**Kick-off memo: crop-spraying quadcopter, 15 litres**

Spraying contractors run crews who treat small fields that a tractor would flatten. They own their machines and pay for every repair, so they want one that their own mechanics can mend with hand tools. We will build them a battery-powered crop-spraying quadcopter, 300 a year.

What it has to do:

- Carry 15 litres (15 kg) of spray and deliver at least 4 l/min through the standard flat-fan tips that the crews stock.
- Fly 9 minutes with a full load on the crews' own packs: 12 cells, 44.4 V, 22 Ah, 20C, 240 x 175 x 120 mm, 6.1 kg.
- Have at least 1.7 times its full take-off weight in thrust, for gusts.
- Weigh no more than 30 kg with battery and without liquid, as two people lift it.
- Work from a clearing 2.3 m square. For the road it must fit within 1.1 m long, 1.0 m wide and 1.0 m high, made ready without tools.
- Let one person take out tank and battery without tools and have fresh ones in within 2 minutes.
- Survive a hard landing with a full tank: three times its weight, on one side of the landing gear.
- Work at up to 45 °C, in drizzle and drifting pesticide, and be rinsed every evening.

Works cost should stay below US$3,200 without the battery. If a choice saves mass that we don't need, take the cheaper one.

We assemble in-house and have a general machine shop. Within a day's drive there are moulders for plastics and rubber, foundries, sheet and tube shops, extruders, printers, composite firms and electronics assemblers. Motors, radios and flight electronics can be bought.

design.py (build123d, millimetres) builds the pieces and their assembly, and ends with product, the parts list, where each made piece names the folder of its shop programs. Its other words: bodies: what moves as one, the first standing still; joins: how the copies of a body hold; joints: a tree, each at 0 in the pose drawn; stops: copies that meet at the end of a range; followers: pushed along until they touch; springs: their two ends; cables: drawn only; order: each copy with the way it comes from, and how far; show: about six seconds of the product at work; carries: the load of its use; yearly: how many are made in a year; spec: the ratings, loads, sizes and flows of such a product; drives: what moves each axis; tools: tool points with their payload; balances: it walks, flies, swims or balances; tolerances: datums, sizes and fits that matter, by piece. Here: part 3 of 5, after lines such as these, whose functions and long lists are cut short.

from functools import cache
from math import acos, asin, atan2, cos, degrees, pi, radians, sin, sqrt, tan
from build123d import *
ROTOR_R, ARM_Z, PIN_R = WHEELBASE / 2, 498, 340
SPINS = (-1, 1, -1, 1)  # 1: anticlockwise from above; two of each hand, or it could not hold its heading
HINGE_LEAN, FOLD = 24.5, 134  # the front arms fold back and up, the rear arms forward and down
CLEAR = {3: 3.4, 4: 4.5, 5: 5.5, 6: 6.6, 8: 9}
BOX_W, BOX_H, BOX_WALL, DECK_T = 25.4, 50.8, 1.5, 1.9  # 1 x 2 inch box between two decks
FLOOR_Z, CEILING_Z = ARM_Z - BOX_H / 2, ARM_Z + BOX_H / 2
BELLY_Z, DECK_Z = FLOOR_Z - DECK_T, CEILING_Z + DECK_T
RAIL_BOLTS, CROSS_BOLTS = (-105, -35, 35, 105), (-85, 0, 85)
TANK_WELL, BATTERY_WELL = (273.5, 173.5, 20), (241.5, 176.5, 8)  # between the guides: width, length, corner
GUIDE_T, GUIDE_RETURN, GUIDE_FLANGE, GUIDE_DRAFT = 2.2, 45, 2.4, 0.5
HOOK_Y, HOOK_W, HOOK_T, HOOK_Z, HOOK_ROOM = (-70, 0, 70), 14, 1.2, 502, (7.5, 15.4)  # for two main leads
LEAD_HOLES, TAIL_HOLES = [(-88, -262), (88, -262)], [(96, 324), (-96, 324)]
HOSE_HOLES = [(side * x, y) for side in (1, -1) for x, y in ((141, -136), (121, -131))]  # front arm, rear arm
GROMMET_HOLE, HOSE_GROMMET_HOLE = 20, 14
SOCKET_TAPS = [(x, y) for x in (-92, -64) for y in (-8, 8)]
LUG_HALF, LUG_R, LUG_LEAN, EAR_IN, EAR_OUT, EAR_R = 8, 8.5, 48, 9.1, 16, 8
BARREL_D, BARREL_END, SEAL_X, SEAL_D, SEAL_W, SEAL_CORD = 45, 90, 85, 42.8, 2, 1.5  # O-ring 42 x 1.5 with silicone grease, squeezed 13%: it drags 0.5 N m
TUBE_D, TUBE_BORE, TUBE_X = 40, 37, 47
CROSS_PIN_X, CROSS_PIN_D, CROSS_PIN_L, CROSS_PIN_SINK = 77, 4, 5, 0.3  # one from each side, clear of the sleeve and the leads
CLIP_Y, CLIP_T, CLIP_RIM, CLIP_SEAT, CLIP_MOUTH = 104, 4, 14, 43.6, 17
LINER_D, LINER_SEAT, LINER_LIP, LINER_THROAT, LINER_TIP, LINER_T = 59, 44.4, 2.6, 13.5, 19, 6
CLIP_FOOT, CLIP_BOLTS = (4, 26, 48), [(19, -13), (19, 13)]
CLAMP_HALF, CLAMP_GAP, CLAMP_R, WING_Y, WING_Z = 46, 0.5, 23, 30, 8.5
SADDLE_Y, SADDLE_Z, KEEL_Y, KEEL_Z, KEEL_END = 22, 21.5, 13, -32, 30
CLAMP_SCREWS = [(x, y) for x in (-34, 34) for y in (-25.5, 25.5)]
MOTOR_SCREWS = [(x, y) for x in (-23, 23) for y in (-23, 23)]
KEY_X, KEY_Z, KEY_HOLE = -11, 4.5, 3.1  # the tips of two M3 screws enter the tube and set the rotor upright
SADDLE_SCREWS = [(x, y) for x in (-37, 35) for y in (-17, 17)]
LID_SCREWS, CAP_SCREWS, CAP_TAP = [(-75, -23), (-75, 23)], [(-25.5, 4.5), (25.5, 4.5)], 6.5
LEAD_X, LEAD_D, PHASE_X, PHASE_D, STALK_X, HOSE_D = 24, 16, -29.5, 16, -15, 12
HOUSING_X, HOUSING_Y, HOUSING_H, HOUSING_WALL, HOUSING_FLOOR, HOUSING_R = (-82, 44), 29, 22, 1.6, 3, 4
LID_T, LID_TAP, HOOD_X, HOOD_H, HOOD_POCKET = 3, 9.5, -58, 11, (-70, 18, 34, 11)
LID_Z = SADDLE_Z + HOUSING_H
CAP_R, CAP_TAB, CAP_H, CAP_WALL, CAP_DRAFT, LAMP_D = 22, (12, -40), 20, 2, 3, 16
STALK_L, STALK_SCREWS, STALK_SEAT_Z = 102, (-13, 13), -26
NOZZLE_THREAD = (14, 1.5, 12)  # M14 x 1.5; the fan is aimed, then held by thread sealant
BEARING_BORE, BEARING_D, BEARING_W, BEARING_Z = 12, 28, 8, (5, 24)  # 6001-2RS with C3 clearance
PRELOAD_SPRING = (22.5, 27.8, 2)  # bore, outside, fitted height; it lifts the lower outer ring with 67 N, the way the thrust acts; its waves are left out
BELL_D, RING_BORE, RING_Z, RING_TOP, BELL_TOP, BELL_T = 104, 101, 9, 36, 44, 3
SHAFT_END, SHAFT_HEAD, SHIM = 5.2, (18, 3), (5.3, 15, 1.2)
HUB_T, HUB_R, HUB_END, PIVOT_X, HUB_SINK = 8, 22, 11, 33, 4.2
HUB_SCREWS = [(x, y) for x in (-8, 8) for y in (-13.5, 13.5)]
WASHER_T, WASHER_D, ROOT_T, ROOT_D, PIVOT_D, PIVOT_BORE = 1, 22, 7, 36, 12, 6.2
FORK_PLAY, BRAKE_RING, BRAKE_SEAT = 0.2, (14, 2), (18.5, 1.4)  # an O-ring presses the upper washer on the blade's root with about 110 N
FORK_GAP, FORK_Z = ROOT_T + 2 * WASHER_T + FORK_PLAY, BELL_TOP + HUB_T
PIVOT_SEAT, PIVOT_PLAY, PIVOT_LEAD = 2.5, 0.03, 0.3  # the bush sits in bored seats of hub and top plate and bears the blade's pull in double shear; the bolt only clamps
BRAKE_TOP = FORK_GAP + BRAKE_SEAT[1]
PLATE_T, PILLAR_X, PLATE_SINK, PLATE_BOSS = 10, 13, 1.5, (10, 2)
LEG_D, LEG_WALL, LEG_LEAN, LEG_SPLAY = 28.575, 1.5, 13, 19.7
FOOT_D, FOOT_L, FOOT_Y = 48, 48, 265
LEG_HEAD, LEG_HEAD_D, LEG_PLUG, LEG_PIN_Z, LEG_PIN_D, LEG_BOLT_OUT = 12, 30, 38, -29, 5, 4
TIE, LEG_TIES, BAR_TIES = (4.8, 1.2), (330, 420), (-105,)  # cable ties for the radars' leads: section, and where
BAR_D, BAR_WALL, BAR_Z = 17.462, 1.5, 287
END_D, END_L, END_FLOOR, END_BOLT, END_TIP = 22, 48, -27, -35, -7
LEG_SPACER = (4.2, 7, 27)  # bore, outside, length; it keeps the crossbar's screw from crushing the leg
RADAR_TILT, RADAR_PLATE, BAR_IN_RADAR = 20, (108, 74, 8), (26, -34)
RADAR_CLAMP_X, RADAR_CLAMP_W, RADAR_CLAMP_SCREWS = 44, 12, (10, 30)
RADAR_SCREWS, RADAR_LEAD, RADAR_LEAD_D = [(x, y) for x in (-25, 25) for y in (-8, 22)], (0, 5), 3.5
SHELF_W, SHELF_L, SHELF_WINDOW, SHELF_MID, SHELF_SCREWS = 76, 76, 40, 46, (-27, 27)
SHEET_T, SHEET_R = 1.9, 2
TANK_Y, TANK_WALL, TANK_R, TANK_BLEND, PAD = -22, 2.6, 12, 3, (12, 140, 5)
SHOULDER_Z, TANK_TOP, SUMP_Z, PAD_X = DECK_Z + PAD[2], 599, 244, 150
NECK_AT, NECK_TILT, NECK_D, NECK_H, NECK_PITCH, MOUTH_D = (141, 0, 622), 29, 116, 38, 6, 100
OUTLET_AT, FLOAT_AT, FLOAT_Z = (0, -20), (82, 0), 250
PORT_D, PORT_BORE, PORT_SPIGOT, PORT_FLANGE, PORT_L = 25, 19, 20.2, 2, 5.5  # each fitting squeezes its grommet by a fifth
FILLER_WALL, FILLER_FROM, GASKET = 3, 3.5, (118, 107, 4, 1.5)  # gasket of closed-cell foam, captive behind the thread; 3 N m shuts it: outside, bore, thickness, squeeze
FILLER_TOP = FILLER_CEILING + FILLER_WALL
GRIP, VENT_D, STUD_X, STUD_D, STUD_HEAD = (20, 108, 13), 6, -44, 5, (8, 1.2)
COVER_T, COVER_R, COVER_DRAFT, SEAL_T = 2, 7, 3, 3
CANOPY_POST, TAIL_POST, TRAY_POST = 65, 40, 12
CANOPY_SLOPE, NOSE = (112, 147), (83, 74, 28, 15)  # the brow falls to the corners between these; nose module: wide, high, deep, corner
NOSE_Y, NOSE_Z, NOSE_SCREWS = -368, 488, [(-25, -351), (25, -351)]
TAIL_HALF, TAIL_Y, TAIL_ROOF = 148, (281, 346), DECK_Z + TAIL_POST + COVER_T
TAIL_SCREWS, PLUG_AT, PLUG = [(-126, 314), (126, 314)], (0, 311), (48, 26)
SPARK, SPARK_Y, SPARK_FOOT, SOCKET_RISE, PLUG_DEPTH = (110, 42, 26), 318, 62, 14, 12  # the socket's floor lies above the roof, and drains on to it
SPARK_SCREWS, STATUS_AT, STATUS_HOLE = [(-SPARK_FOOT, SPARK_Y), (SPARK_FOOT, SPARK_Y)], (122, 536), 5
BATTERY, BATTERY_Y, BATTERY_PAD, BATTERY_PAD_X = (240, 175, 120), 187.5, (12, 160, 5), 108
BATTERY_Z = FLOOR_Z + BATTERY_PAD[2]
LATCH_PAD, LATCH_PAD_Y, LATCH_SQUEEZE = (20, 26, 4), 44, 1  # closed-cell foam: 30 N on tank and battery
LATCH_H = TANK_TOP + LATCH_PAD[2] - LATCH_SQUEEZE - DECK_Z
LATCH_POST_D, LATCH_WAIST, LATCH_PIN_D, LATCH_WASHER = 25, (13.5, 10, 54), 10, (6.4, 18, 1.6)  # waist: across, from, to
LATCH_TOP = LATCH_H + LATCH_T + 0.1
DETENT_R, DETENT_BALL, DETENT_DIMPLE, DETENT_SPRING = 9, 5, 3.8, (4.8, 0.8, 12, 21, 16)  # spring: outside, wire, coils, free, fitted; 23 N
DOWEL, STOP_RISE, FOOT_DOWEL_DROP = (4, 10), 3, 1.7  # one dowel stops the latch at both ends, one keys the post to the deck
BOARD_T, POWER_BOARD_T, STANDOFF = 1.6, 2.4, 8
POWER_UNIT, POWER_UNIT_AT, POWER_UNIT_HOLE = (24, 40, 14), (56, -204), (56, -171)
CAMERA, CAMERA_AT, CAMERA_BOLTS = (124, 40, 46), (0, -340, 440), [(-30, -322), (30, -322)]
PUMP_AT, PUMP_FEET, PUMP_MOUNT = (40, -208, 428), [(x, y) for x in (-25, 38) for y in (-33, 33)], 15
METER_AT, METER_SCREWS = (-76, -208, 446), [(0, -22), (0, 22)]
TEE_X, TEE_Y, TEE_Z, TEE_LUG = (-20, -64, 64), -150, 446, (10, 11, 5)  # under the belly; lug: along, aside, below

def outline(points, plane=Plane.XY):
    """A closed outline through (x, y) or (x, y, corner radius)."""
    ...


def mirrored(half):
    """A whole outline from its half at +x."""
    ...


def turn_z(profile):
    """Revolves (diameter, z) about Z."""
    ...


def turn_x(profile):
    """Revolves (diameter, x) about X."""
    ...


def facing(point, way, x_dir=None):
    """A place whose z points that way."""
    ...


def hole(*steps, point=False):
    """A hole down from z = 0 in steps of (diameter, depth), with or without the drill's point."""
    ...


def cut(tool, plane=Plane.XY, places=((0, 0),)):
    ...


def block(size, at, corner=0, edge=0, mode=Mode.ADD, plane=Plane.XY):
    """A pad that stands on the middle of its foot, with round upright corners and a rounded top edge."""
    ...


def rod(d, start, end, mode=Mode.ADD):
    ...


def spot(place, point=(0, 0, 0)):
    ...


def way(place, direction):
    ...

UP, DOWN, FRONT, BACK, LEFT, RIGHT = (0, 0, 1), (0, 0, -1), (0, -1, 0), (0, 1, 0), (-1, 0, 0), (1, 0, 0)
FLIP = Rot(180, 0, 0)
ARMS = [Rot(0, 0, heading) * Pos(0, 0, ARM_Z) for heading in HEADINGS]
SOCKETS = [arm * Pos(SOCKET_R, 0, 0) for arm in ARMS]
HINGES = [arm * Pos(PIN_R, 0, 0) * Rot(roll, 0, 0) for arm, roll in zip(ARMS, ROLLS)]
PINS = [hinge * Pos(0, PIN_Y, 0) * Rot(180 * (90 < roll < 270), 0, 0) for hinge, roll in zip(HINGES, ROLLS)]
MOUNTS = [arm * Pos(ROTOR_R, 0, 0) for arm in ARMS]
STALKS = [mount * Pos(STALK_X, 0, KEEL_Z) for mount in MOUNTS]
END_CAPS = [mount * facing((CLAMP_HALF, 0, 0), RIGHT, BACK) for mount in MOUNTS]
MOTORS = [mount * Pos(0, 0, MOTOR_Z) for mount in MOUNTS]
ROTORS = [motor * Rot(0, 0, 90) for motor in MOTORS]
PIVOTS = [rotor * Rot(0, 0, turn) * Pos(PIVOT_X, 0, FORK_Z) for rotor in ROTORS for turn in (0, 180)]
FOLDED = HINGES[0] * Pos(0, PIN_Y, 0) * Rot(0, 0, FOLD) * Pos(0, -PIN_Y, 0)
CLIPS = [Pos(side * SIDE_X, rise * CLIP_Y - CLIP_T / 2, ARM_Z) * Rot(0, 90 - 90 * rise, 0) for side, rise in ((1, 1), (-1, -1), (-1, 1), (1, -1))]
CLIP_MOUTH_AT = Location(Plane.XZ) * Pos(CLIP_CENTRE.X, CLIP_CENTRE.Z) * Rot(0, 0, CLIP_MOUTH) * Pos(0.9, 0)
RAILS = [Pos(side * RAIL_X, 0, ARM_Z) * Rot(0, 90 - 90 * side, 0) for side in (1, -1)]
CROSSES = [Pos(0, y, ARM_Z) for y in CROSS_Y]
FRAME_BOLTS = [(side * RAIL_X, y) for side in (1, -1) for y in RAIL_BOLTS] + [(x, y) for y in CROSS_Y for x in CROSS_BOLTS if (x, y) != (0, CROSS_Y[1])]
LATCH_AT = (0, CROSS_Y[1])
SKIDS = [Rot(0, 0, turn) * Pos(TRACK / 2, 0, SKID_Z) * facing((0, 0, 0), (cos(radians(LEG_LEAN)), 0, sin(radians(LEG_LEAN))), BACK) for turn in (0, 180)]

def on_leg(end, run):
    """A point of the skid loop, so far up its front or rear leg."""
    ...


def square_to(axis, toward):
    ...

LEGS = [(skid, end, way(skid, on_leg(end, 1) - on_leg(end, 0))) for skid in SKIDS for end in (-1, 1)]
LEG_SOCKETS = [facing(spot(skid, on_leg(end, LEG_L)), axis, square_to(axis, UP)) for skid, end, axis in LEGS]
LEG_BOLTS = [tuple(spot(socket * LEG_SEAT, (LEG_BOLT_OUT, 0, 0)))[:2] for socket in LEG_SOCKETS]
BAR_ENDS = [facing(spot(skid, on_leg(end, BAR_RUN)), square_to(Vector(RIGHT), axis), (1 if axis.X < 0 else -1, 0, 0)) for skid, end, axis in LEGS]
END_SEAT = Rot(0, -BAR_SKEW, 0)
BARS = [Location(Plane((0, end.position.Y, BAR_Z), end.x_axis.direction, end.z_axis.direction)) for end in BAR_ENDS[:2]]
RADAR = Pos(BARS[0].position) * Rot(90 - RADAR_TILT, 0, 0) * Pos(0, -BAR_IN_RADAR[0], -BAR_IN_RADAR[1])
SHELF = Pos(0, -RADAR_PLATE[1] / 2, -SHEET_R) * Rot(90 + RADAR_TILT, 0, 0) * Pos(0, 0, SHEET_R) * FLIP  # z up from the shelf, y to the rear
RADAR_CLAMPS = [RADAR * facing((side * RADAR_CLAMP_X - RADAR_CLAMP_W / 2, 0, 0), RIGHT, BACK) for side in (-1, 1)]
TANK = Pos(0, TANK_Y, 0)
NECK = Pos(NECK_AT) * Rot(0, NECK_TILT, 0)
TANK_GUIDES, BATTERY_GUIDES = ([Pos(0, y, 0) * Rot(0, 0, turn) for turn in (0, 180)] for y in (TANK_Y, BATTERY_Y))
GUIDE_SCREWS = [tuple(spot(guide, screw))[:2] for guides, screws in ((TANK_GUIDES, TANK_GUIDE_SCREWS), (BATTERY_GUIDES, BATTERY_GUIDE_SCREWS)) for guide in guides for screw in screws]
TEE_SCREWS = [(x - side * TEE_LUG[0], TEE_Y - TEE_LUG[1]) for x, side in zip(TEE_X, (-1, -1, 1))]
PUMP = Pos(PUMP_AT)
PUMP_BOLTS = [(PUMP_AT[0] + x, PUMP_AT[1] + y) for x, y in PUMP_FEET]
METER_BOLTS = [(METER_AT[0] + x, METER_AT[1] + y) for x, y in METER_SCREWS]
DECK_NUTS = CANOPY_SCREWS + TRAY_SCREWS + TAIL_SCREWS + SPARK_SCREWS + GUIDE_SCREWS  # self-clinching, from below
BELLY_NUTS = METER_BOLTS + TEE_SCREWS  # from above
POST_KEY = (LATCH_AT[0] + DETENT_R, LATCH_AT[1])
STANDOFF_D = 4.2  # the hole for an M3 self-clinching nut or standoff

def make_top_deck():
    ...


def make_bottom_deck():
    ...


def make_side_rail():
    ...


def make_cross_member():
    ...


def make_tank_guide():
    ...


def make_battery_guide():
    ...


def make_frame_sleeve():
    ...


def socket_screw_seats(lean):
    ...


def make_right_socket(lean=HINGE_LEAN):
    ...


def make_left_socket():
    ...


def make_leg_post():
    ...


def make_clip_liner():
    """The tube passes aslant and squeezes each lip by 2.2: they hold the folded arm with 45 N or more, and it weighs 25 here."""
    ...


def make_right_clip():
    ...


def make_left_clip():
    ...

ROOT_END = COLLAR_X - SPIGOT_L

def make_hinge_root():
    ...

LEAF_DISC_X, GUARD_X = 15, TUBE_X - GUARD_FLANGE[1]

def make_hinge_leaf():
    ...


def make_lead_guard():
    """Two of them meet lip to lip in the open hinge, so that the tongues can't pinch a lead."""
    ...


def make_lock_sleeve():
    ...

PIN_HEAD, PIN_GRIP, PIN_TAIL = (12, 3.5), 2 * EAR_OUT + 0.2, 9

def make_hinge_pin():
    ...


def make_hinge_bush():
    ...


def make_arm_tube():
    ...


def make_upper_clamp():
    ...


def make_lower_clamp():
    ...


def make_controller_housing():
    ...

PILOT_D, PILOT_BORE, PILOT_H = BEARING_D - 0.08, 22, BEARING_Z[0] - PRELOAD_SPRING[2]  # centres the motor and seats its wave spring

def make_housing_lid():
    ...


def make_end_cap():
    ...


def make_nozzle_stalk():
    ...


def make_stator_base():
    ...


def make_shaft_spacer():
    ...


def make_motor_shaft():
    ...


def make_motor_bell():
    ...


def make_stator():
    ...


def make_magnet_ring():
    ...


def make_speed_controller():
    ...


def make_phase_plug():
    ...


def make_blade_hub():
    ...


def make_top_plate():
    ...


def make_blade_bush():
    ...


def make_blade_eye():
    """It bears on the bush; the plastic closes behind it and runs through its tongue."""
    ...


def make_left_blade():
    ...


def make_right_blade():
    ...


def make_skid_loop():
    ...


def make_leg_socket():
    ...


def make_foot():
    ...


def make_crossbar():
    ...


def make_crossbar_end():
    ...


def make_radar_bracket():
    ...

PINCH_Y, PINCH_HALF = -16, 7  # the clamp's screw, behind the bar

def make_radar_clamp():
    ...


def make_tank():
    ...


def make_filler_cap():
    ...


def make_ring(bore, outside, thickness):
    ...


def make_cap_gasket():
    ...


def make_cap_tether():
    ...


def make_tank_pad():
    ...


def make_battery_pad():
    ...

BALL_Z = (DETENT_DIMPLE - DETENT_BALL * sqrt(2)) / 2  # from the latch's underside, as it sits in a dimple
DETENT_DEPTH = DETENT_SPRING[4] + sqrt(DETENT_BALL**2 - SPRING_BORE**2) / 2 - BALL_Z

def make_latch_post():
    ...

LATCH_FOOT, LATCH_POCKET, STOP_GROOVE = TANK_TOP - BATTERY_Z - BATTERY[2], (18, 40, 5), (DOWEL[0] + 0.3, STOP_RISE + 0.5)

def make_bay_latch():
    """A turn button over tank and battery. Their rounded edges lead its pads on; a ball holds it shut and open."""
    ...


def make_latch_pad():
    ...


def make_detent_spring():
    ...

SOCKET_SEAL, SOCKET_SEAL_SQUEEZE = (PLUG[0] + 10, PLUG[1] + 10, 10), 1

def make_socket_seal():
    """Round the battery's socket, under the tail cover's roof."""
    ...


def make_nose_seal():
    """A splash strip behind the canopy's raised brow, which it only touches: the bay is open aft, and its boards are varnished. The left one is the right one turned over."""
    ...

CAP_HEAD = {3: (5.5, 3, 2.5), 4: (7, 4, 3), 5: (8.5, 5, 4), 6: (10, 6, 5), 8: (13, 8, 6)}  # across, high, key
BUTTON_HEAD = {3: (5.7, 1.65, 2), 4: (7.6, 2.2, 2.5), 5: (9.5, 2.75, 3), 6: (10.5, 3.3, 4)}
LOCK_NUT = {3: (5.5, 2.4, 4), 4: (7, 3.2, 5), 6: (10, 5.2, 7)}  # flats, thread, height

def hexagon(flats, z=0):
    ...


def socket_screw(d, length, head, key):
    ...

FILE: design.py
def make_cap_screw(d, length):
    across, high, key = CAP_HEAD[d]
    return socket_screw(d, length, [(d, 0), (across, 0), (across, 0.9 * high), (0.9 * across, high)], key)


def make_button_screw(d, length):
    across, high, key = BUTTON_HEAD[d]
    return socket_screw(d, length, [(d, 0), (across, 0), (across, 0.15 * high), (0.8 * across, 0.65 * high), (0.5 * across, high)], key)


def make_countersunk_screw(d, length):
    return socket_screw(d, length, [(d, -0.62 * d), (2.24 * d, 0)], 2.5)


def make_tapping_screw(length, d=3.5):
    with BuildPart() as screw:
        turn_z([(0, -length), (0.7, -length), (d, 0.8 * d - length), (d, 0), (6.6, 0), (6.6, 1.7), (4.5, 2.9), (0, 2.9)])
        for size in ((3.6, 0.8, 1.5), (0.8, 3.6, 1.5)):
            block(size, (0, 0, 1.4), mode=Mode.SUBTRACT)
    return screw.part


def make_lock_nut(d):
    flats, thread, height = LOCK_NUT[d]
    with BuildPart() as nut:
        extrude(hexagon(flats), thread)
        turn_z([(0, thread), (0.94 * flats, thread), (0.8 * flats, height), (0, height)])
        cut(hole((d, height)), Plane.XY.offset(height))
    return nut.part


def make_spring_pin(d, length):
    """As it sits in its drilled hole; free, it is 0.5 larger."""
    with BuildPart() as pin:
        turn_z([(0.6 * d, 0), (d - 0.8, 0), (d, 0.4), (d, length - 0.4), (d - 0.8, length), (0.6 * d, length)])
        block((d, 0.4, length), (d / 2, 0, 0), mode=Mode.SUBTRACT)
    return pin.part


def make_o_ring(bore=SEAL_D, cord=SEAL_CORD):
    with BuildPart() as ring:
        Torus((bore + cord) / 2, cord / 2)
    return ring.part


def make_hex_post(length):
    with BuildPart() as post:
        extrude(hexagon(5.5), length)
        rod(3, (0, 0, 0), (0, 0, -5))
        cut(hole((3, 8)), Plane.XY.offset(length))
    return post.part


def make_clinch_nut():
    with BuildPart() as nut:
        turn_z([(3, -0.9), (STANDOFF_D, -0.9), (STANDOFF_D, 0), (6.3, 0), (6.3, 1.5), (3, 1.5)])
    return nut.part


def make_dowel():
    d, length = DOWEL
    with BuildPart() as dowel:
        turn_z([(0, 0), (0.8 * d, 0), (d, 0.4), (d, length - 0.4), (0.8 * d, length), (0, length)])
    return dowel.part


def make_detent_ball():
    with BuildPart() as ball:
        Sphere(DETENT_BALL / 2)
    return ball.part

def make_cable_tie(d):
    """Round a tube, and two leads side by side toward +x."""
    (wide, thick), reach, half = TIE, d / 2 + RADAR_LEAD_D + 0.3, RADAR_LEAD_D + 0.4
    with BuildPart() as tie:
        with BuildSketch():
            for grow, mode in ((thick, Mode.ADD), (0, Mode.SUBTRACT)):
                Circle(d / 2 + grow, mode=mode)
                add(outline([(0, -half - grow), (reach + grow, -half - grow, 1.5 + grow), (reach + grow, half + grow, 1.5 + grow), (0, half + grow)]), mode=mode)
        extrude(amount=wide / 2, both=True)
        block((4, 6, wide + 2), (reach + 2.5, 0, -wide / 2 - 1), 1)
    return tie.part


def make_cable_hook():
    room, high = HOOK_ROOM
    back, out = HOOK_T + room, 2 * HOOK_T + room
    with BuildPart() as hook:
        extrude(outline([(0, -HOOK_T), (out, -HOOK_T, 3 + HOOK_T), (out, high), (back, high), (back, 0, 3), (HOOK_T, 0), (HOOK_T, high), (0, high)], Plane.XZ), HOOK_W / 2, both=True)
    return hook.part


def make_lead_bush(d, length):
    with BuildPart() as bush:
        turn_z([(d - 2, -length), (d - 0.6, -length), (d + 0.4, 1 - length), (d + 0.4, 0), (d + 3, 0), (d + 3, 1), (d - 2, 1)])
    return bush.part


def make_grommet(d):
    with BuildPart() as grommet:
        turn_z([(d - 4, -2), (d, -2), (d + 2.4, -0.8), (d + 2.4, 0), (d, 0), (d, DECK_T), (d + 5, DECK_T), (d + 5, DECK_T + 2), (d - 4, DECK_T + 2)])
    return grommet.part


MOUNT_TAP = 5


def make_pump_mount():
    with BuildPart() as mount:
        turn_z([(0, MOUNT_TAP), (4, MOUNT_TAP), (4, 0), (15, 0), (15, PUMP_MOUNT), (4, PUMP_MOUNT), (4, PUMP_MOUNT - MOUNT_TAP), (0, PUMP_MOUNT - MOUNT_TAP)])
    return mount.part


# ================================================================ bought units
def make_navigation_lamp():
    with BuildPart() as lamp:
        inside = CAP_H - CAP_WALL
        turn_z([(0, inside - 7), (24, inside - 7), (24, inside), (LAMP_D - 0.1, inside), (LAMP_D - 0.1, CAP_H + 1), (11, CAP_H + 2), (0, CAP_H + 2.3)])
    return lamp.part


VALVE_Z, NOZZLE_END, NOZZLE_FACE = -27, -56, -47
HOSE, SUCTION, NOZZLE_TAIL = 8, 12, 24  # tubes 8 x 6 and 12 x 9; the tail is crimped on before the hose is drawn up through the stalk


def bayonet_lugs(mode):
    """They lie in the detents of the cap's grooves; the ways in are left out."""
    z = (NOZZLE_FACE + NOZZLE_END) / 2
    for side in (-1, 1):
        rod(3, (0, side * 8, z), (0, side * 11.5, z), mode)


def make_nozzle_body():
    d, _, depth = NOZZLE_THREAD
    with BuildPart() as body:
        turn_z([(0, depth - 2.5), (d, depth - 2.5), (d, 0), (21, 0), (21, -4), (19.5, -5), (17, NOZZLE_FACE), (17, NOZZLE_END), (0, NOZZLE_END)])
        valve = [(0, -5), (17, -5), (25, -13), (25, -17), (35, -17), (35, -35), (28, -38), (26, -42), (12, -44), (0, -44)]
        revolve(Pos(0, 0, VALVE_Z) * outline([(x, d / 2) for d, x in valve]), Axis((0, 0, VALVE_Z), RIGHT))
        with Locations(facing((-18, 0, VALVE_Z), LEFT)), PolarLocations(17, 10):
            Cylinder(1.6, 15, align=(Align.CENTER, Align.CENTER, Align.MIN))
        turn_z([(0, 0), (10.5, 0), (10.5, NOZZLE_TAIL), (HOSE, NOZZLE_TAIL), (HOSE, depth), (6.2, depth), (6.2, NOZZLE_TAIL - 2), (5.4, NOZZLE_TAIL), (0, NOZZLE_TAIL)])  # barb and sleeve
        bayonet_lugs(Mode.ADD)
        cut(hole((4.5, NOZZLE_TAIL - NOZZLE_END)), Plane.XY.offset(NOZZLE_TAIL))
    return body.part


def make_nozzle_cap():
    with BuildPart() as cap:
        turn_z([(0, NOZZLE_FACE), (28, NOZZLE_FACE), (29, -58), (24, -66), (0, -66)])
        extrude(outline(mirrored([(20, -66, 3), (20, NOZZLE_FACE, 6)]), Plane.YZ), 5, both=True)
        cut(hole((17, NOZZLE_FACE - NOZZLE_END), (15, 13), (12, 19)), Plane.XY.offset(NOZZLE_FACE))
        bayonet_lugs(Mode.SUBTRACT)
    return cap.part


def make_spray_tip():
    with BuildPart() as tip:
        turn_z([(0, NOZZLE_END), (15, NOZZLE_END), (15, -60), (12, -60), (12, -72), (8, -76), (0, -76)])
        cut(hole((5, 15), (1.2, 20)), Plane.XY.offset(NOZZLE_END))
        extrude(outline([(0, -73), (1.5, -77), (-1.5, -77)], Plane.XZ), 8, both=True, mode=Mode.SUBTRACT)
    return tip.part


def make_antenna():
    with BuildPart() as antenna:
        turn_z([(0, -9), (8, -9), (8, 0), (28, 0), (28, 14), (24, 40), (24, 79), (22, 80), (0, 80)])
    return antenna.part


def make_nose_module():
    wide, high, deep, corner = NOSE
    with BuildPart() as module:
        extrude(outline(mirrored([(wide / 2, NOSE_Z, 3), (wide / 2, NOSE_Z + high, corner)]), Plane.XZ.offset(-NOSE_Y)), -deep)
        chamfer(module.faces().sort_by(Axis.Y)[0].edges(), 2.5)
        extrude(outline(mirrored([(wide / 2 - 6, NOSE_Z + 4, 2), (wide / 2 - 6, NOSE_Z + high - 14, 2)]), Plane.XZ.offset(-NOSE_Y)), -1, mode=Mode.SUBTRACT)
        block((wide - 4, 16, NOSE_Z - FLOOR_Z), (0, NOSE_SCREWS[0][1], FLOOR_Z), 3)
        cut(hole((3, 9)), Pos(0, 0, FLOOR_Z) * Rot(0, 180, 0), NOSE_SCREWS)
    return module.part


def make_camera():
    wide, deep, high = CAMERA
    front = Plane.XZ.offset(deep / 2)
    with BuildPart() as camera:
        Box(*CAMERA)
        chamfer(camera.edges().filter_by(Axis.X), 4)
        block((54, 32, 7), (0, -1, 0), 4, 1.5, plane=front)
        rod(20, (0, -deep / 2, -1), (0, -deep / 2 - 9, -1))
        cut(hole((15, 1.5)), front.offset(9), [(0, -1)])
        for side in (-1, 1):
            block((20, 28, 3), (side * 42, -1, 0), 3, 1, plane=front)  # lamps
            cut(hole((4, 10)), facing((side * wide / 2, 0, 0), (side, 0, 0)))
        block((80, 16, 3), (0, -deep / 2 - 2, high / 2 - 4), 7)  # sun shade
    return camera.part


def make_obstacle_radar():
    with BuildPart() as radar:
        block((70, 66, 15), (0, 2, 0), 5, 2)
        cut(hole((3, 7)), Rot(0, 180, 0), RADAR_SCREWS)
        rod(9, (*RADAR_LEAD, 0), (*RADAR_LEAD, -7))
    return radar.part


def make_height_radar():
    with BuildPart() as radar:
        block((64, 50, 16), (0, 0, 0), 5, 2)
        block((SHELF_WINDOW - 2, SHELF_WINDOW - 2, 4), (0, 0, -4), 5)
        cut(hole((3, 7)), FLIP, [(x, 0) for x in SHELF_SCREWS])
        rod(9, (32, 0, 9), (44, 0, 9))
    return radar.part


PUMP_TOP, PUMP_BASE = BELLY_Z - PUMP_MOUNT - PUMP_AT[2], 5.8
PUMP_INLET, PUMP_OUTLET = (-38, 40, -16), (-70, 0, 18)


def push_in(tube, mouth, length):
    """A push-in port with its release ring; the tube goes in against the mouth's z."""
    add(mouth * hole((tube + 4, 1.2), (tube + 2, 2.2), (tube + 6, length)))
    cut(hole((tube + 0.1, 12)), mouth)


def make_pump_body():
    with BuildPart() as pump:
        turn_x([(0, -8), (48, -8), (48, 58), (42, 63), (0, 63)])
        block((54, 54, 46), (0, 0, -54), 10, 3, plane=Plane.YZ)
        block((82, 80, PUMP_BASE), (5, 0, PUMP_TOP - PUMP_BASE), 6)
        block((60, 20, 8), (10, 0, PUMP_TOP - 10))
        push_in(SUCTION, facing(PUMP_INLET, BACK), 20)
        push_in(HOSE, facing(PUMP_OUTLET, LEFT), 20)
        room = [(0, -33), (24, -33), (24, -14), (6.05, -14), (6.05, -8), (31, -8), (31, 52), (6.05, 52), (6.05, 63), (0, 63)]
        revolve(outline([(x, d / 2) for d, x in room]), Axis.X, mode=Mode.SUBTRACT)
        cut(hole((CLEAR[4], PUMP_BASE)), Plane.XY.offset(PUMP_TOP), PUMP_FEET)
    return pump.part


def make_pump_rotor():
    with BuildPart() as rotor:
        turn_x([(0, -30), (6, -30), (6, -7.9), (30, -7.9), (30, 51.9), (6, 51.9), (6, 62), (0, 62)])
        rod(19, (-28, 0, 1.5), (-14.1, 0, 1.5))  # the eccentric that works the diaphragm
    return rotor.part


METER_TOP, METER_HALF, METER_LUG = BELLY_Z - METER_AT[2], 28, 4


def make_flow_meter():
    with BuildPart() as meter:
        block((32, 32, METER_TOP + 14), (0, 0, -14), 12)
        for end in (-1, 1):
            push_in(HOSE, facing((end * METER_HALF, 0, 0), (end, 0, 0)), METER_HALF)
        block((14, 54, METER_LUG), (0, 0, METER_TOP - METER_LUG), 5)
        cut(hole((CLEAR[3], METER_LUG)), Plane.XY.offset(METER_TOP), METER_SCREWS)
        rod(6, (-METER_HALF, 0, 0), (METER_HALF, 0, 0), Mode.SUBTRACT)
    return meter.part


TEE_PORT, Y_FORK = 18, 7.5


def fitting_lugs(x):
    """Two posts that reach the deck; one takes the screw."""
    _, aside, below = TEE_LUG
    for y in (-aside, aside):
        block((8, 10, BELLY_Z - TEE_Z + below), (x, y, -below), 3.9)
        cut(hole((CLEAR[3], BELLY_Z - TEE_Z + below)), Plane.XY.offset(BELLY_Z - TEE_Z), [(x, y)])


def make_tee():
    """Its run lies along x and its branch points down."""
    with BuildPart() as tee:
        fitting_lugs(TEE_LUG[0])
        for port in (LEFT, RIGHT, DOWN):
            push_in(HOSE, facing(Vector(port) * TEE_PORT, port), TEE_PORT)
        for port in (LEFT, RIGHT, DOWN):
            rod(6, (0, 0, 0), Vector(port) * TEE_PORT, Mode.SUBTRACT)
    return tee.part


def make_y_tee():
    """One port toward -x, two toward +x."""
    with BuildPart() as tee:
        fitting_lugs(-TEE_LUG[0])
        block((9, 2 * Y_FORK + 14.4, 14.4), (0, 0, -7.2), 2)
        push_in(HOSE, facing((-TEE_PORT, 0, 0), LEFT), TEE_PORT)
        for y in (-Y_FORK, Y_FORK):
            push_in(HOSE, facing((TEE_PORT, y, 0), RIGHT), TEE_PORT)
            rod(6, (0, y, 0), (TEE_PORT, y, 0), Mode.SUBTRACT)
        rod(6, (-TEE_PORT, 0, 0), (2, 0, 0), Mode.SUBTRACT)
        block((4, 2 * Y_FORK, 5), (1, 0, -2.5), mode=Mode.SUBTRACT)
    return tee.part


OUTLET_SPOUT, OUTLET_FOOT, COUPLING_L = (0, -30, -13), -24, 26
PORT_BARB = [(PORT_SPIGOT, -PORT_FLANGE), (PORT_SPIGOT, PORT_L), (PORT_SPIGOT + 1.2, PORT_L), (PORT_BORE - 0.5, PORT_L + 2.5)]


def make_tank_grommet():
    with BuildPart() as grommet:
        turn_z([(PORT_BORE, -PORT_FLANGE), (PORT_D + 5, -PORT_FLANGE), (PORT_D + 5, 0), (PORT_D, 0), (PORT_D, TANK_WALL + 0.8), (PORT_D + 1.2, TANK_WALL + 0.8),
                (PORT_D - 0.5, PORT_L), (PORT_BORE, PORT_L)])
    return grommet.part


def make_outlet_strainer():
    with BuildPart() as outlet:
        turn_z([(0, OUTLET_FOOT), (26, OUTLET_FOOT), (36, OUTLET_FOOT + 6), (36, -PORT_FLANGE), *PORT_BARB, (PORT_BORE - 0.5, 28), (0, 28)])
        rod(20, (0, 0, OUTLET_SPOUT[2]), OUTLET_SPOUT)
        block((12, 9, 4), (0, OUTLET_SPOUT[1] + 5, OUTLET_SPOUT[2] - 13), 2)  # the coupling's release button
        rod(15, (0, 0, OUTLET_FOOT), (0, 0, 26), Mode.SUBTRACT)
        cut(hole((14, 11), (8, -OUTLET_SPOUT[1])), facing(OUTLET_SPOUT, FRONT))
        for size in ((30, 6, 16), (6, 30, 16)):
            block(size, (0, 0, PORT_L + 3), mode=Mode.SUBTRACT)  # windows round the mesh
    return outlet.part


def make_drain_cap():
    """The mesh comes out with it; half a turn drains the tank."""
    with BuildPart() as cap:
        turn_z([(0, OUTLET_FOOT - 6), (22, OUTLET_FOOT - 6), (24, OUTLET_FOOT - 5), (24, OUTLET_FOOT), (15, OUTLET_FOOT), (15, OUTLET_FOOT + 6), (0, OUTLET_FOOT + 6)])
        with Locations((0, 0, OUTLET_FOOT - 3)), PolarLocations(13, 8):
            Cylinder(2.5, 6, mode=Mode.SUBTRACT)
    return cap.part


def make_suction_coupling():
    """Both halves close as it is drawn out."""
    with BuildPart() as coupling:
        rod(14, (0, 0, -10), (0, 0, 0))
        push_in(SUCTION, Pos(0, 0, COUPLING_L), COUPLING_L)
        rod(8, (0, 0, -10), (0, 0, COUPLING_L), Mode.SUBTRACT)
    return coupling.part


FLOAT_GLAND, LEVEL_PLUG_L = (22, 0, -26), 14


def make_level_switch():
    with BuildPart() as switch:
        turn_z([(0, -48), (32, -48), (36, -46), (36, -PORT_FLANGE), *PORT_BARB, (7, PORT_L + 3.5), (7, 14), (16, 14), (16, 32), (7, 32), (7, 40), (0, 40)])
        rod(16, (0, 0, FLOAT_GLAND[2]), FLOAT_GLAND)
        cut(hole((8, 6)), facing(FLOAT_GLAND, RIGHT))
    return switch.part


def make_level_plug():
    with BuildPart() as plug:
        turn_z([(0, -6), (8, -6), (8, 0), (14, 0), (14, 8), (8, LEVEL_PLUG_L), (0, LEVEL_PLUG_L)])
    return plug.part


def make_filler_basket():
    with BuildPart() as basket:
        turn_z([(0, -40), (70, -40), (MOUTH_D - 1, -4), (MOUTH_D - 1, 0), (GASKET[1] - 1, 0), (GASKET[1] - 1, 2), (MOUTH_D - 4, 2), (MOUTH_D - 4, -3), (69, -38.5), (0, -38.5)])
        with Locations((0, 0, -39)), PolarLocations(20, 6):
            Cylinder(8, 4, mode=Mode.SUBTRACT)  # windows behind the mesh
    return basket.part


def make_vent_valve():
    with BuildPart() as vent:
        turn_z([(1.5, -FILLER_WALL - 2), (VENT_D, -FILLER_WALL - 2), (VENT_D + 1.5, -FILLER_WALL), (VENT_D, -FILLER_WALL), (VENT_D, 0), (10, 0), (8, 1.5), (1.5, 2)])
    return vent.part


BATTERY_LEADS = [(x, BATTERY[1] / 2, z) for x, z in ((-96, 111), (-84, 111), (-90, 104))]  # plus, minus, data


def make_battery():
    _, long, high = BATTERY
    with BuildPart() as battery:
        block(BATTERY, (0, 0, 0), 8, 5)
        chamfer(battery.edges().group_by(Axis.Z)[0], 4)
        block((84, 64, 16), (0, -20, high - 16), 12, mode=Mode.SUBTRACT)  # room for the fingers under the handle
        extrude(outline([*mirrored([(62, high - 1), (52, high + 14, 10)]), (-46, high - 1), (-42, high + 6, 5), (42, high + 6, 5), (46, high - 1)], Plane.XZ.offset(20)), 10, both=True)
        for x in (-90, -75, -60, 60, 75, 90):
            for end in (-1, 1):
                block((6, 4, 44), (x, end * long / 2, 62), mode=Mode.SUBTRACT)  # cooling slots
    return battery.part


SPARK_H, SPARK_LEDGE = TAIL_ROOF - DECK_Z + SOCKET_RISE, TAIL_ROOF - DECK_Z - COVER_T - SEAL_T + SOCKET_SEAL_SQUEEZE


def make_anti_spark_module():
    y, floor = PLUG_AT[1] - SPARK_Y, SPARK_H - PLUG_DEPTH
    with BuildPart() as module:
        block(SPARK, (0, 0, 0), 4, 2)
        block((2 * SPARK_FOOT + 12, 14, 3), (0, 0, 0), 6)
        block((*SOCKET_SEAL[:2], SPARK_LEDGE - 10), (0, y, 10), SOCKET_SEAL[2])
        block((*PLUG, SPARK_H - 10), (0, y, 10), 5)
        block((PLUG[0] - 6, PLUG[1] - 6, PLUG_DEPTH), (0, y, floor), 3, mode=Mode.SUBTRACT)
        for x in (-12, 12):
            block((6, PLUG[1], 2.5), (x, y, floor), mode=Mode.SUBTRACT)  # drains
        cut(hole((3.4, 3)), Plane.XY.offset(3), [(x, 0) for x, _ in SPARK_SCREWS])
    return module.part


PLUG_H, PLUG_HOOD = 16, (PLUG[0] + 5, PLUG[1] + 5, 7)


def make_battery_plug():
    """Its hood overhangs the socket's rim."""
    wide, deep, drop = PLUG_HOOD
    with BuildPart() as plug:
        block((wide, deep, PLUG_H + drop), (0, 0, -drop), 7.5, 2)
        block((PLUG[0] + 0.6, PLUG[1] + 0.6, drop), (0, 0, -drop), 5.3, mode=Mode.SUBTRACT)
        block((PLUG[0] - 6.2, PLUG[1] - 6.2, PLUG_DEPTH - 1), (0, 0, 1 - PLUG_DEPTH), 3)
    return plug.part


def make_power_unit():
    with BuildPart() as module:
        block(POWER_UNIT, (0, 0, 0), 3, 1.5)
    return module.part


def make_status_lamp():
    with BuildPart() as lamp:
        block((32, 11, 4), (0, 0, 0), 1.5)
        for x in (-6, 6):
            rod(8, (x, 0, 4), (x, 0, 5.5))
    return lamp.part


CONTROL = (72, 54, 18)


def make_flight_controller():
    with BuildPart() as controller:
        block(CONTROL, (0, 0, 0), 5, 2)
        for end in (-1, 1):
            block((60, 4, 7), (0, end * CONTROL[1] / 2, 5), mode=Mode.SUBTRACT)  # sockets
    return controller.part


def make_damping_pad():
    with BuildPart() as pad:
        block((CONTROL[0] - 8, CONTROL[1] - 8, 3), (0, 0, 0), 3)
    return pad.part


def make_receiver():
    with BuildPart() as receiver:
        block((24, 48, 13), (0, 0, 0), 3, 1.5)
    return receiver.part


MAST_H = 62


def make_satellite_antenna():
    with BuildPart() as antenna:
        turn_z([(0, 0), (16, 0), (16, 3), (8, 5), (8, MAST_H), (54, MAST_H), (56, MAST_H + 8), (44, MAST_H + 15), (0, MAST_H + 16)])
        cut(hole((4, 10)), FLIP)
    return antenna.part


# ================================================================ where the small parts go
def spread(frames, places):
    return [frame * place for frame in frames for place in places]


def heads_up(points, z):
    return [Pos(x, y, z) for x, y in points]


def heads_down(points, z):
    return [Pos(x, y, z) * FLIP for x, y in points]


ALONG_X = Rot(0, 90, 0)
SOCKET_SCREW_AT = spread(SOCKETS, heads_up(SOCKET_TAPS, DECK_Z - ARM_Z)) + spread(SOCKETS, heads_down(SOCKET_TAPS, BELLY_Z - ARM_Z))
ROOT_SCREW_AT = [socket * seat for socket, lean in zip(SOCKETS, (1, 1, -1, -1)) for seat in socket_screw_seats(lean * HINGE_LEAN)]
FRAME_SLEEVE_AT = (spread(RAILS, heads_up([(0, y) for y in RAIL_BOLTS], BOX_WALL - BOX_H / 2))
                   + spread(CROSSES, heads_up([(x, 0) for x in CROSS_BOLTS], BOX_WALL - BOX_H / 2)))
CLIP_SCREW_AT = [clip * facing((side * (CLIP_FOOT[0] - 0.28), y, z), (side, 0, 0)) for clip, side in zip(CLIPS, (1, 1, -1, -1)) for y, z in CLIP_BOLTS]
CLIP_NUT_AT = [clip * facing((-side * BOX_WALL, y, z), (-side, 0, 0)) for clip, side in zip(CLIPS, (1, 1, -1, -1)) for y, z in CLIP_BOLTS]
LINER_SHIFT = (CLIP_T + LINER_T) / 2 * way(FOLDED, RIGHT).Z / way(FOLDED, RIGHT).Y  # the tube passes its fork aslant
LINER_TRIM = 0.2  # and comes in on an arc: so both lips are squeezed alike
LINER_AT = [clip * Pos(0, 0, rise * LINER_SHIFT + LINER_TRIM) * hand * CLIP_MOUTH_AT
            for clip, rise, hand in zip(CLIPS, (1, -1, 1, -1), [Pos(0, CLIP_T + LINER_T, 0)] * 2 + [Pos(0, CLIP_T, 0) * Rot(0, 0, 180)] * 2)]
FOOT_AT = spread(SKIDS, [Pos(end * FOOT_Y, 0, 0) * ALONG_X for end in (-1, 1)])
LEG_SPACER_AT = [end * END_SEAT * facing((-sqrt((LEG_D / 2 - LEG_WALL)**2 - (LEG_SPACER[1] / 2)**2), 0, 0), RIGHT) for end in BAR_ENDS]
END_SCREW_AT = [place * Pos(0, 0, LEG_SPACER[2]) for place in LEG_SPACER_AT]
END_BOLT_AT = [end * facing((END_BOLT, side * END_D / 2, 0), (0, side, 0)) for end, side in zip(BAR_ENDS, (-1, -1, 1, 1))]
PINCH_AT = spread(RADAR_CLAMPS, [facing((BAR_IN_RADAR[0] + PINCH_HALF, BAR_IN_RADAR[1] + PINCH_Y, RADAR_CLAMP_W / 2), RIGHT)])
CAMERA_SCREW_AT = [Pos(CAMERA_AT) * facing((side * (CAMERA[0] / 2 + SHEET_T), 0, 0), (side, 0, 0)) for side in (1, -1)]
TEE_AT = [Pos(x, TEE_Y, TEE_Z) * Rot(0, 0, turn) for x, turn in zip(TEE_X, (0, 180, 0))]
KEY_SCREW_AT = spread(MOUNTS, [facing((KEY_X, side * WING_Y, KEY_Z), (0, side, 0)) for side in (1, -1)])
CROSS_PIN_AT = spread(ARMS, [Pos(PIN_R + CROSS_PIN_X, 0, 0) * turn * Pos(0, 0, BARREL_D / 2 - CROSS_PIN_SINK - CROSS_PIN_L) for turn in (Pos(), FLIP)])
HOOK_AT = spread(BATTERY_GUIDES, [Pos(BATTERY_WELL[0] / 2 + GUIDE_T, y, DECK_Z) * Rot(0, GUIDE_DRAFT, 0) * Pos(0, 0, HOOK_Z - DECK_Z) for y in HOOK_Y])
LEG_TIE_AT = [facing(spot(SKIDS[1], on_leg(1, run)), LEGS[3][2], square_to(LEGS[3][2], (0.6, 1, 0))) for run in LEG_TIES]  # on the left front leg
BAR_TIE_AT = [Pos(BARS[0].position) * facing((x, 0, 0), LEFT, BACK) for x in BAR_TIES]
IN_NECK, OUTLET_FITTING, FLOAT_FITTING = TANK * NECK, TANK * Pos(*OUTLET_AT, SUMP_Z), TANK * Pos(*FLOAT_AT, FLOAT_Z)
COUPLING, LEVEL_PLUG = OUTLET_FITTING * facing(OUTLET_SPOUT, FRONT), FLOAT_FITTING * facing(FLOAT_GLAND, RIGHT)
HEIGHT_RADAR = RADAR * SHELF * Pos(0, SHELF_MID, 0)
BATTERY_AT, LATCH = Pos(0, BATTERY_Y, BATTERY_Z), Pos(*LATCH_AT, DECK_Z + LATCH_H)
BALL_AT, DETENT_SEAT = spot(LATCH, (DETENT_R, 0, BALL_Z)), spot(LATCH, (DETENT_R, 0, -DETENT_DEPTH))
PLUG_TOP = DECK_Z + SPARK_H

if __name__ == "__main__":
    top_deck, bottom_deck, side_rail, cross_member = make_top_deck(), make_bottom_deck(), make_side_rail(), make_cross_member()
    right_socket, left_socket, leg_post, right_clip, left_clip, liner = make_right_socket(), make_left_socket(), make_leg_post(), make_right_clip(), make_left_clip(), make_clip_liner()
    root, leaf, sleeve, pin, bush, tube, o_ring = make_hinge_root(), make_hinge_leaf(), make_lock_sleeve(), make_hinge_pin(), make_hinge_bush(), make_arm_tube(), make_o_ring()
    upper, lower, housing, lid, end_cap, stalk = make_upper_clamp(), make_lower_clamp(), make_controller_housing(), make_housing_lid(), make_end_cap(), make_nozzle_stalk()
    base, shaft, bell, stator, ring = make_stator_base(), make_motor_shaft(), make_motor_bell(), make_stator(), make_magnet_ring()
    hub, plate, blade_bush, left_blade, right_blade = make_blade_hub(), make_top_plate(), make_blade_bush(), make_left_blade(), make_right_blade()
    skid, leg_socket, foot, crossbar, bar_end, radar_clamp = make_skid_loop(), make_leg_socket(), make_foot(), make_crossbar(), make_crossbar_end(), make_radar_clamp()
    controller, lamp, nozzle, nozzle_cap, tip = make_speed_controller(), make_navigation_lamp(), make_nozzle_body(), make_nozzle_cap(), make_spray_tip()
    pad, nose_seal, antenna, grommet, pump_mount, y_tee = make_tank_pad(), make_nose_seal(), make_antenna(), make_grommet(GROMMET_HOLE), make_pump_mount(), make_y_tee()
    outer_ring, inner_ring = make_ring(17.7, BEARING_D, BEARING_W), make_ring(BEARING_BORE, 17.1, BEARING_W)
    shim, washer, standoff = make_ring(*SHIM), make_ring(PIVOT_D + 0.2, WASHER_D, WASHER_T), make_ring(3, STANDOFF_D, STANDOFF)
    canopy_post, tail_post, tray_post = make_hex_post(CANOPY_POST), make_hex_post(TAIL_POST), make_hex_post(TRAY_POST)
    cross_pin, leg_pin = make_spring_pin(CROSS_PIN_D, CROSS_PIN_L), make_spring_pin(LEG_PIN_D, 28)
    leg_spacer, preload_spring, hose_grommet, leg_tie, bar_tie = make_ring(*LEG_SPACER), make_ring(*PRELOAD_SPRING), make_grommet(HOSE_GROMMET_HOLE), make_cable_tie(LEG_D), make_cable_tie(BAR_D)
    tank_guide, battery_guide, cable_hook, battery_pad, latch_pad, dowel = make_tank_guide(), make_battery_guide(), make_cable_hook(), make_battery_pad(), make_latch_pad(), make_dowel()
    guard, phase_plug, eye = make_lead_guard(), make_phase_plug(), make_blade_eye()
    lead_bush, phase_bush = make_lead_bush(LEAD_D, HOUSING_FLOOR + SADDLE_Z - TUBE_BORE / 2), make_lead_bush(PHASE_D, LID_T)
    hose_bush = make_lead_bush(HOSE_D, -KEEL_Z - TUBE_BORE / 2)
    shaft_spacer, frame_sleeve, blade_ring, clinch_nut, tank_grommet = make_shaft_spacer(), make_frame_sleeve(), make_o_ring(*BRAKE_RING), make_clinch_nut(), make_tank_grommet()
    nut = {d: make_lock_nut(d) for d in LOCK_NUT}

    cap, button, countersunk, tapping = cache(make_cap_screw), cache(make_button_screw), cache(make_countersunk_screw), cache(make_tapping_screw)

    assembly = Compound(children=[
        Pos(0, 0, BELLY_Z) * bottom_deck,  # Bottom deck-1
        Pos(0, 0, CEILING_Z) * top_deck,  # Top deck-1
        *[place * side_rail for place in RAILS],  # Side rail
        *[place * cross_member for place in CROSSES],  # Cross member
        *[place * frame_sleeve for place in FRAME_SLEEVE_AT],  # Frame sleeve
        *[place * right_socket for place in SOCKETS[:2]],  # Right arm socket
        *[place * left_socket for place in SOCKETS[2:]],  # Left arm socket
        *[place * leg_post for place in heads_up(LEG_BOLTS, FLOOR_Z)],  # Leg post
        *[place * right_clip for place in CLIPS[:2]],  # Right fork clip
        *[place * left_clip for place in CLIPS[2:]],  # Left fork clip
        *[place * liner for place in LINER_AT],  # Clip liner
        *[place * cap(4, 12) for place in CLIP_SCREW_AT],  # Clip screw
        *[place * nut[4] for place in CLIP_NUT_AT],  # Clip nut
        *[place * button(5, 10) for place in SOCKET_SCREW_AT],  # Socket screw, thread lock
        *[place * cap(4, 65) for place in heads_up(FRAME_BOLTS, DECK_Z)],  # Frame bolt
        *[place * nut[4] for place in heads_down(FRAME_BOLTS, BELLY_Z)],  # Frame nut
        *[place * clinch_nut for place in heads_down(DECK_NUTS, CEILING_Z)],  # Deck nut
        *[place * clinch_nut for place in heads_up(BELLY_NUTS, FLOOR_Z)],  # Belly nut
        *[place * grommet for place in heads_up(LEAD_HOLES, BELLY_Z) + heads_up(TAIL_HOLES, CEILING_Z)],  # Grommet
        *[place * hose_grommet for place in heads_up(HOSE_HOLES, BELLY_Z)],  # Hose grommet
        *[place * tank_guide for place in TANK_GUIDES],  # Tank guide
        *[place * battery_guide for place in BATTERY_GUIDES],  # Battery guide
        *[place * cable_hook for place in HOOK_AT],  # Cable hook
        *[place * button(3, 8) for place in heads_up(GUIDE_SCREWS, DECK_Z + GUIDE_FLANGE)],  # Guide screw, nylon patch

        *[place * skid for place in SKIDS],  # Skid loop
        *[place * foot for place in FOOT_AT],  # Rubber foot
        *[place * leg_socket for place in LEG_SOCKETS],  # Leg socket
        *[place * facing((0, -14, LEG_PIN_Z), BACK) * leg_pin for place in LEG_SOCKETS],  # Leg pin
        *[place * cap(8, 70) for place in heads_up(LEG_BOLTS, DECK_Z)],  # Leg bolt, thread lock
        *[place * crossbar for place in BARS],  # Crossbar
        *[place * bar_end for place in BAR_ENDS],  # Crossbar end
        *[place * leg_spacer for place in LEG_SPACER_AT],  # Leg spacer
        *[place * button(4, 40) for place in END_SCREW_AT],  # Crossbar screw, thread lock
        *[place * button(3, 30) for place in END_BOLT_AT],  # End bolt
        *[place * Pos(0, 0, -END_D) * FLIP * nut[3] for place in END_BOLT_AT],  # End nut
        *[place * radar_clamp for place in RADAR_CLAMPS],  # Radar clamp
        *[place * cap(3, 20) for place in PINCH_AT],  # Pinch screw
        *[place * Pos(0, 0, -2 * PINCH_HALF) * FLIP * nut[3] for place in PINCH_AT],  # Pinch nut
        RADAR * make_radar_bracket(),  # Radar bracket-1
        *[RADAR * Pos(side * RADAR_CLAMP_X, y, SHEET_T) * tapping(13) for side in (-1, 1) for y in RADAR_CLAMP_SCREWS],  # Bracket screw
        RADAR * Pos(0, 0, SHEET_T) * make_obstacle_radar(),  # Obstacle radar-1
        HEIGHT_RADAR * make_height_radar(),  # Height radar-1
        *[place * button(3, 8) for place in spread([RADAR], heads_down(RADAR_SCREWS, 0)) + spread([HEIGHT_RADAR], heads_down([(x, 0) for x in SHELF_SCREWS], -SHEET_T))],  # Radar screw, nylon patch
        *[place * leg_tie for place in LEG_TIE_AT],  # Leg tie
        *[place * bar_tie for place in BAR_TIE_AT],  # Crossbar tie

        *[place * root for place in HINGES],  # Hinge root
        *[place * button(4, 10) for place in ROOT_SCREW_AT],  # Root screw, thread lock
        *[place * Pos(0, 0, EAR_OUT) * pin for place in PINS],  # Hinge pin
        *[place * Pos(0, 0, EAR_OUT - PIN_GRIP) * FLIP * nut[6] for place in PINS],  # Hinge nut
        *[place * leaf for place in HINGES],  # Hinge leaf
        *[place * bush for place in spread(PINS, [Pos(0, 0, LUG_HALF), FLIP * Pos(0, 0, LUG_HALF)])],  # Hinge bush
        *[place * Pos(SEAL_X, 0, 0) * ALONG_X * o_ring for place in HINGES],  # Sleeve O-ring
        *[place * sleeve for place in HINGES],  # Lock sleeve
        *[arm * Pos(PIN_R + TUBE_X, 0, 0) * tube for arm in ARMS],  # Arm tube
        *[place * cross_pin for place in CROSS_PIN_AT],  # Cross pin
        *[place * guard for place in spread(HINGES, [facing((ROOT_END, 0, 0), RIGHT), facing((GUARD_X, 0, 0), LEFT)])],  # Lead guard

        *[place * upper for place in MOUNTS],  # Upper motor clamp
        *[place * lower for place in MOUNTS],  # Lower motor clamp
        *[place * cap(4, 16) for place in spread(MOUNTS, heads_down(CLAMP_SCREWS, -WING_Z))],  # Clamp screw, thread lock
        *[place * button(3, 12) for place in KEY_SCREW_AT],  # Key screw, thread lock
        *[place * Pos(0, 0, SADDLE_Z) * housing for place in MOUNTS],  # Controller housing
        *[place * countersunk(4, 10) for place in spread(MOUNTS, heads_up(SADDLE_SCREWS, SADDLE_Z + HOUSING_FLOOR))],  # Saddle screw, thread lock
        *[place * Pos(0, 0, SADDLE_Z + HOUSING_FLOOR) * controller for place in MOUNTS],  # Speed controller
        *[place * Pos(LEAD_X, 0, SADDLE_Z + HOUSING_FLOOR) * lead_bush for place in MOUNTS],  # Lead bush
        *[place * Pos(PHASE_X, 0, LID_Z) * FLIP * phase_bush for place in MOUNTS],  # Phase bush
        *[place * Pos(0, 0, LID_Z) * lid for place in MOUNTS],  # Housing lid
        *[place * cap(4, 30) for place in spread(MOUNTS, heads_down(LID_SCREWS, SADDLE_Z))],  # Lid screw, thread lock
        *[place * cap(4, 35) for place in spread(MOUNTS, heads_down(MOTOR_SCREWS, SADDLE_Z))],  # Motor screw, thread lock
        *[place * end_cap for place in END_CAPS],  # End cap
        *[place * lamp for place in END_CAPS],  # Navigation lamp
        *[place * button(3, 8) for place in spread(END_CAPS, heads_up(CAP_SCREWS, 2.5))],  # End cap screw, nylon patch
        *[place * FLIP * hose_bush for place in STALKS],  # Hose bush
        *[place * stalk for place in STALKS],  # Nozzle stalk
        *[place * tapping(13) for place in spread(STALKS, heads_up([(x, 0) for x in STALK_SCREWS], STALK_SEAT_Z - KEEL_Z))],  # Stalk screw
        *[place * Pos(0, 0, -STALK_L) * nozzle for place in STALKS],  # Nozzle body
        *[place * Pos(0, 0, -STALK_L) * nozzle_cap for place in STALKS],  # Nozzle cap
        *[place * Pos(0, 0, -STALK_L) * tip for place in STALKS],  # Spray tip

        *[place * base for place in MOTORS],  # Stator base
        *[place * stator for place in MOTORS],  # Motor stator
        *[place * Pos(PHASE_X, 0, 0) * phase_plug for place in MOTORS],  # Phase plug
        *[place * Pos(0, 0, z) * outer_ring for place in MOTORS for z in BEARING_Z],  # Bearing outer ring
        *[place * Pos(0, 0, z) * inner_ring for place in MOTORS for z in BEARING_Z],  # Bearing inner ring
        *[place * Pos(0, 0, PILOT_H) * preload_spring for place in MOTORS],  # Bearing wave spring
        *[place * Pos(0, 0, BEARING_Z[0] + BEARING_W) * shaft_spacer for place in MOTORS],  # Shaft spacer
        *[place * bell for place in ROTORS],  # Motor bell
        *[place * ring for place in ROTORS],  # Magnet ring
        *[place * shaft for place in ROTORS],  # Motor shaft
        *[place * Pos(0, 0, BEARING_Z[0] - SHIM[2]) * shim for place in ROTORS],  # Shaft shim
        *[place * Pos(0, 0, BEARING_Z[0] - SHIM[2]) * FLIP * button(5, 10) for place in ROTORS],  # Shaft screw, thread lock
        *[place * Pos(0, 0, BELL_TOP) * hub for place in ROTORS],  # Blade hub
        *[place * cap(4, 12) for place in spread(ROTORS, heads_up(HUB_SCREWS, FORK_Z - HUB_SINK))],  # Hub screw, thread lock
        *[place * Pos(0, 0, -PIVOT_SEAT) * blade_bush for place in PIVOTS],  # Blade bush
        *[place * Pos(0, 0, z) * washer for z in (0, WASHER_T + ROOT_T) for place in PIVOTS],  # Blade washer
        *[place * Pos(0, 0, WASHER_T) * left_blade for k, place in enumerate(PIVOTS) if SPINS[k // 2] > 0],  # Propeller blade CCW
        *[place * Pos(0, 0, WASHER_T) * right_blade for k, place in enumerate(PIVOTS) if SPINS[k // 2] < 0],  # Propeller blade CW
        *[place * Pos(0, 0, WASHER_T) * eye for place in PIVOTS],  # Blade eye
        *[place * Pos(0, 0, (FORK_GAP - FORK_PLAY + BRAKE_TOP) / 2) * blade_ring for place in PIVOTS],  # Blade O-ring
        *[place * Pos(0, 0, FORK_Z) * plate for place in ROTORS],  # Hub top plate
        *[place * Pos(0, 0, FORK_GAP + PLATE_T - PLATE_SINK) * cap(6, 30) for place in PIVOTS],  # Blade bolt, thread lock

        TANK * make_tank(),  # Tank-1
        *[Pos(side * PAD_X, TANK_Y, DECK_Z) * pad for side in (1, -1)],  # Tank pad
        *[place * tank_grommet for place in (OUTLET_FITTING, FLOAT_FITTING)],  # Tank grommet
        OUTLET_FITTING * make_outlet_strainer(),  # Outlet strainer-1
        OUTLET_FITTING * make_drain_cap(),  # Drain cap-1
        COUPLING * make_suction_coupling(),  # Suction coupling-1
        FLOAT_FITTING * make_level_switch(),  # Level switch-1
        LEVEL_PLUG * make_level_plug(),  # Level plug-1
        IN_NECK * Pos(0, 0, NECK_H) * make_filler_basket(),  # Filler basket-1
        IN_NECK * Pos(0, 0, NECK_H - GASKET[3] / 2) * make_cap_gasket(),  # Cap gasket-1
        IN_NECK * make_filler_cap(),  # Filler cap-1
        IN_NECK * Pos(0, 0, FILLER_TOP + GRIP[2]) * make_vent_valve(),  # Vent valve-1
        IN_NECK * make_cap_tether(),  # Cap tether-1
        PUMP * make_pump_body(),  # Pump body-1
        PUMP * make_pump_rotor(),  # Pump rotor-1
        *[place * pump_mount for place in heads_up(PUMP_BOLTS, BELLY_Z - PUMP_MOUNT)],  # Pump mount
        *[place * button(4, 6) for place in heads_up(PUMP_BOLTS, FLOOR_Z)],  # Mount screw, thread lock
        *[place * button(4, 10) for place in heads_down(PUMP_BOLTS, BELLY_Z - PUMP_MOUNT - PUMP_BASE)],  # Pump screw, thread lock
        Pos(METER_AT) * make_flow_meter(),  # Flow meter-1
        *[place * button(3, 8) for place in heads_down(METER_BOLTS, BELLY_Z - METER_LUG)],  # Meter screw, nylon patch
        TEE_AT[0] * make_tee(),  # Hose tee-1
        *[place * y_tee for place in TEE_AT[1:]],  # Hose Y
        *[place * cap(3, 35) for place in heads_down(TEE_SCREWS, TEE_Z - TEE_LUG[2])],  # Manifold screw, nylon patch

        *[Pos(side * BATTERY_PAD_X, BATTERY_Y, FLOOR_Z) * battery_pad for side in (1, -1)],  # Battery pad
        BATTERY_AT * make_battery(),  # Battery-1
        Pos(*PLUG_AT, PLUG_TOP) * make_battery_plug(),  # Battery plug-1
        Pos(0, SPARK_Y, DECK_Z) * make_anti_spark_module(),  # Anti-spark module-1
        Pos(*PLUG_AT, DECK_Z + SPARK_LEDGE) * make_socket_seal(),  # Socket seal-1
        *[place * button(3, 8) for place in heads_up(SPARK_SCREWS, DECK_Z + 3)],  # Module screw, nylon patch
        Pos(*LATCH_AT, DECK_Z) * make_latch_post(),  # Latch post-1
        Pos(*LATCH_AT, BELLY_Z) * FLIP * cap(4, 65),  # Post bolt, thread lock-1
        LATCH * Pos(-DETENT_R, 0, STOP_RISE - DOWEL[1]) * dowel,  # Stop dowel-1
        Pos(*POST_KEY, DECK_Z - FOOT_DOWEL_DROP) * dowel,  # Post dowel-1
        Pos(DETENT_SEAT) * make_detent_spring(),  # Detent spring-1
        Pos(BALL_AT) * make_detent_ball(),  # Detent ball-1
        LATCH * make_bay_latch(),  # Bay latch-1
        *[LATCH * Pos(0, end * LATCH_PAD_Y, -drop - LATCH_PAD[2]) * latch_pad for end, drop in ((-1, 0), (1, LATCH_FOOT))],  # Latch pad
        Pos(*LATCH_AT, DECK_Z + LATCH_TOP) * make_ring(*LATCH_WASHER),  # Latch washer-1
        Pos(*LATCH_AT, DECK_Z + LATCH_TOP + LATCH_WASHER[2]) * button(6, 12),  # Latch screw, thread lock-1
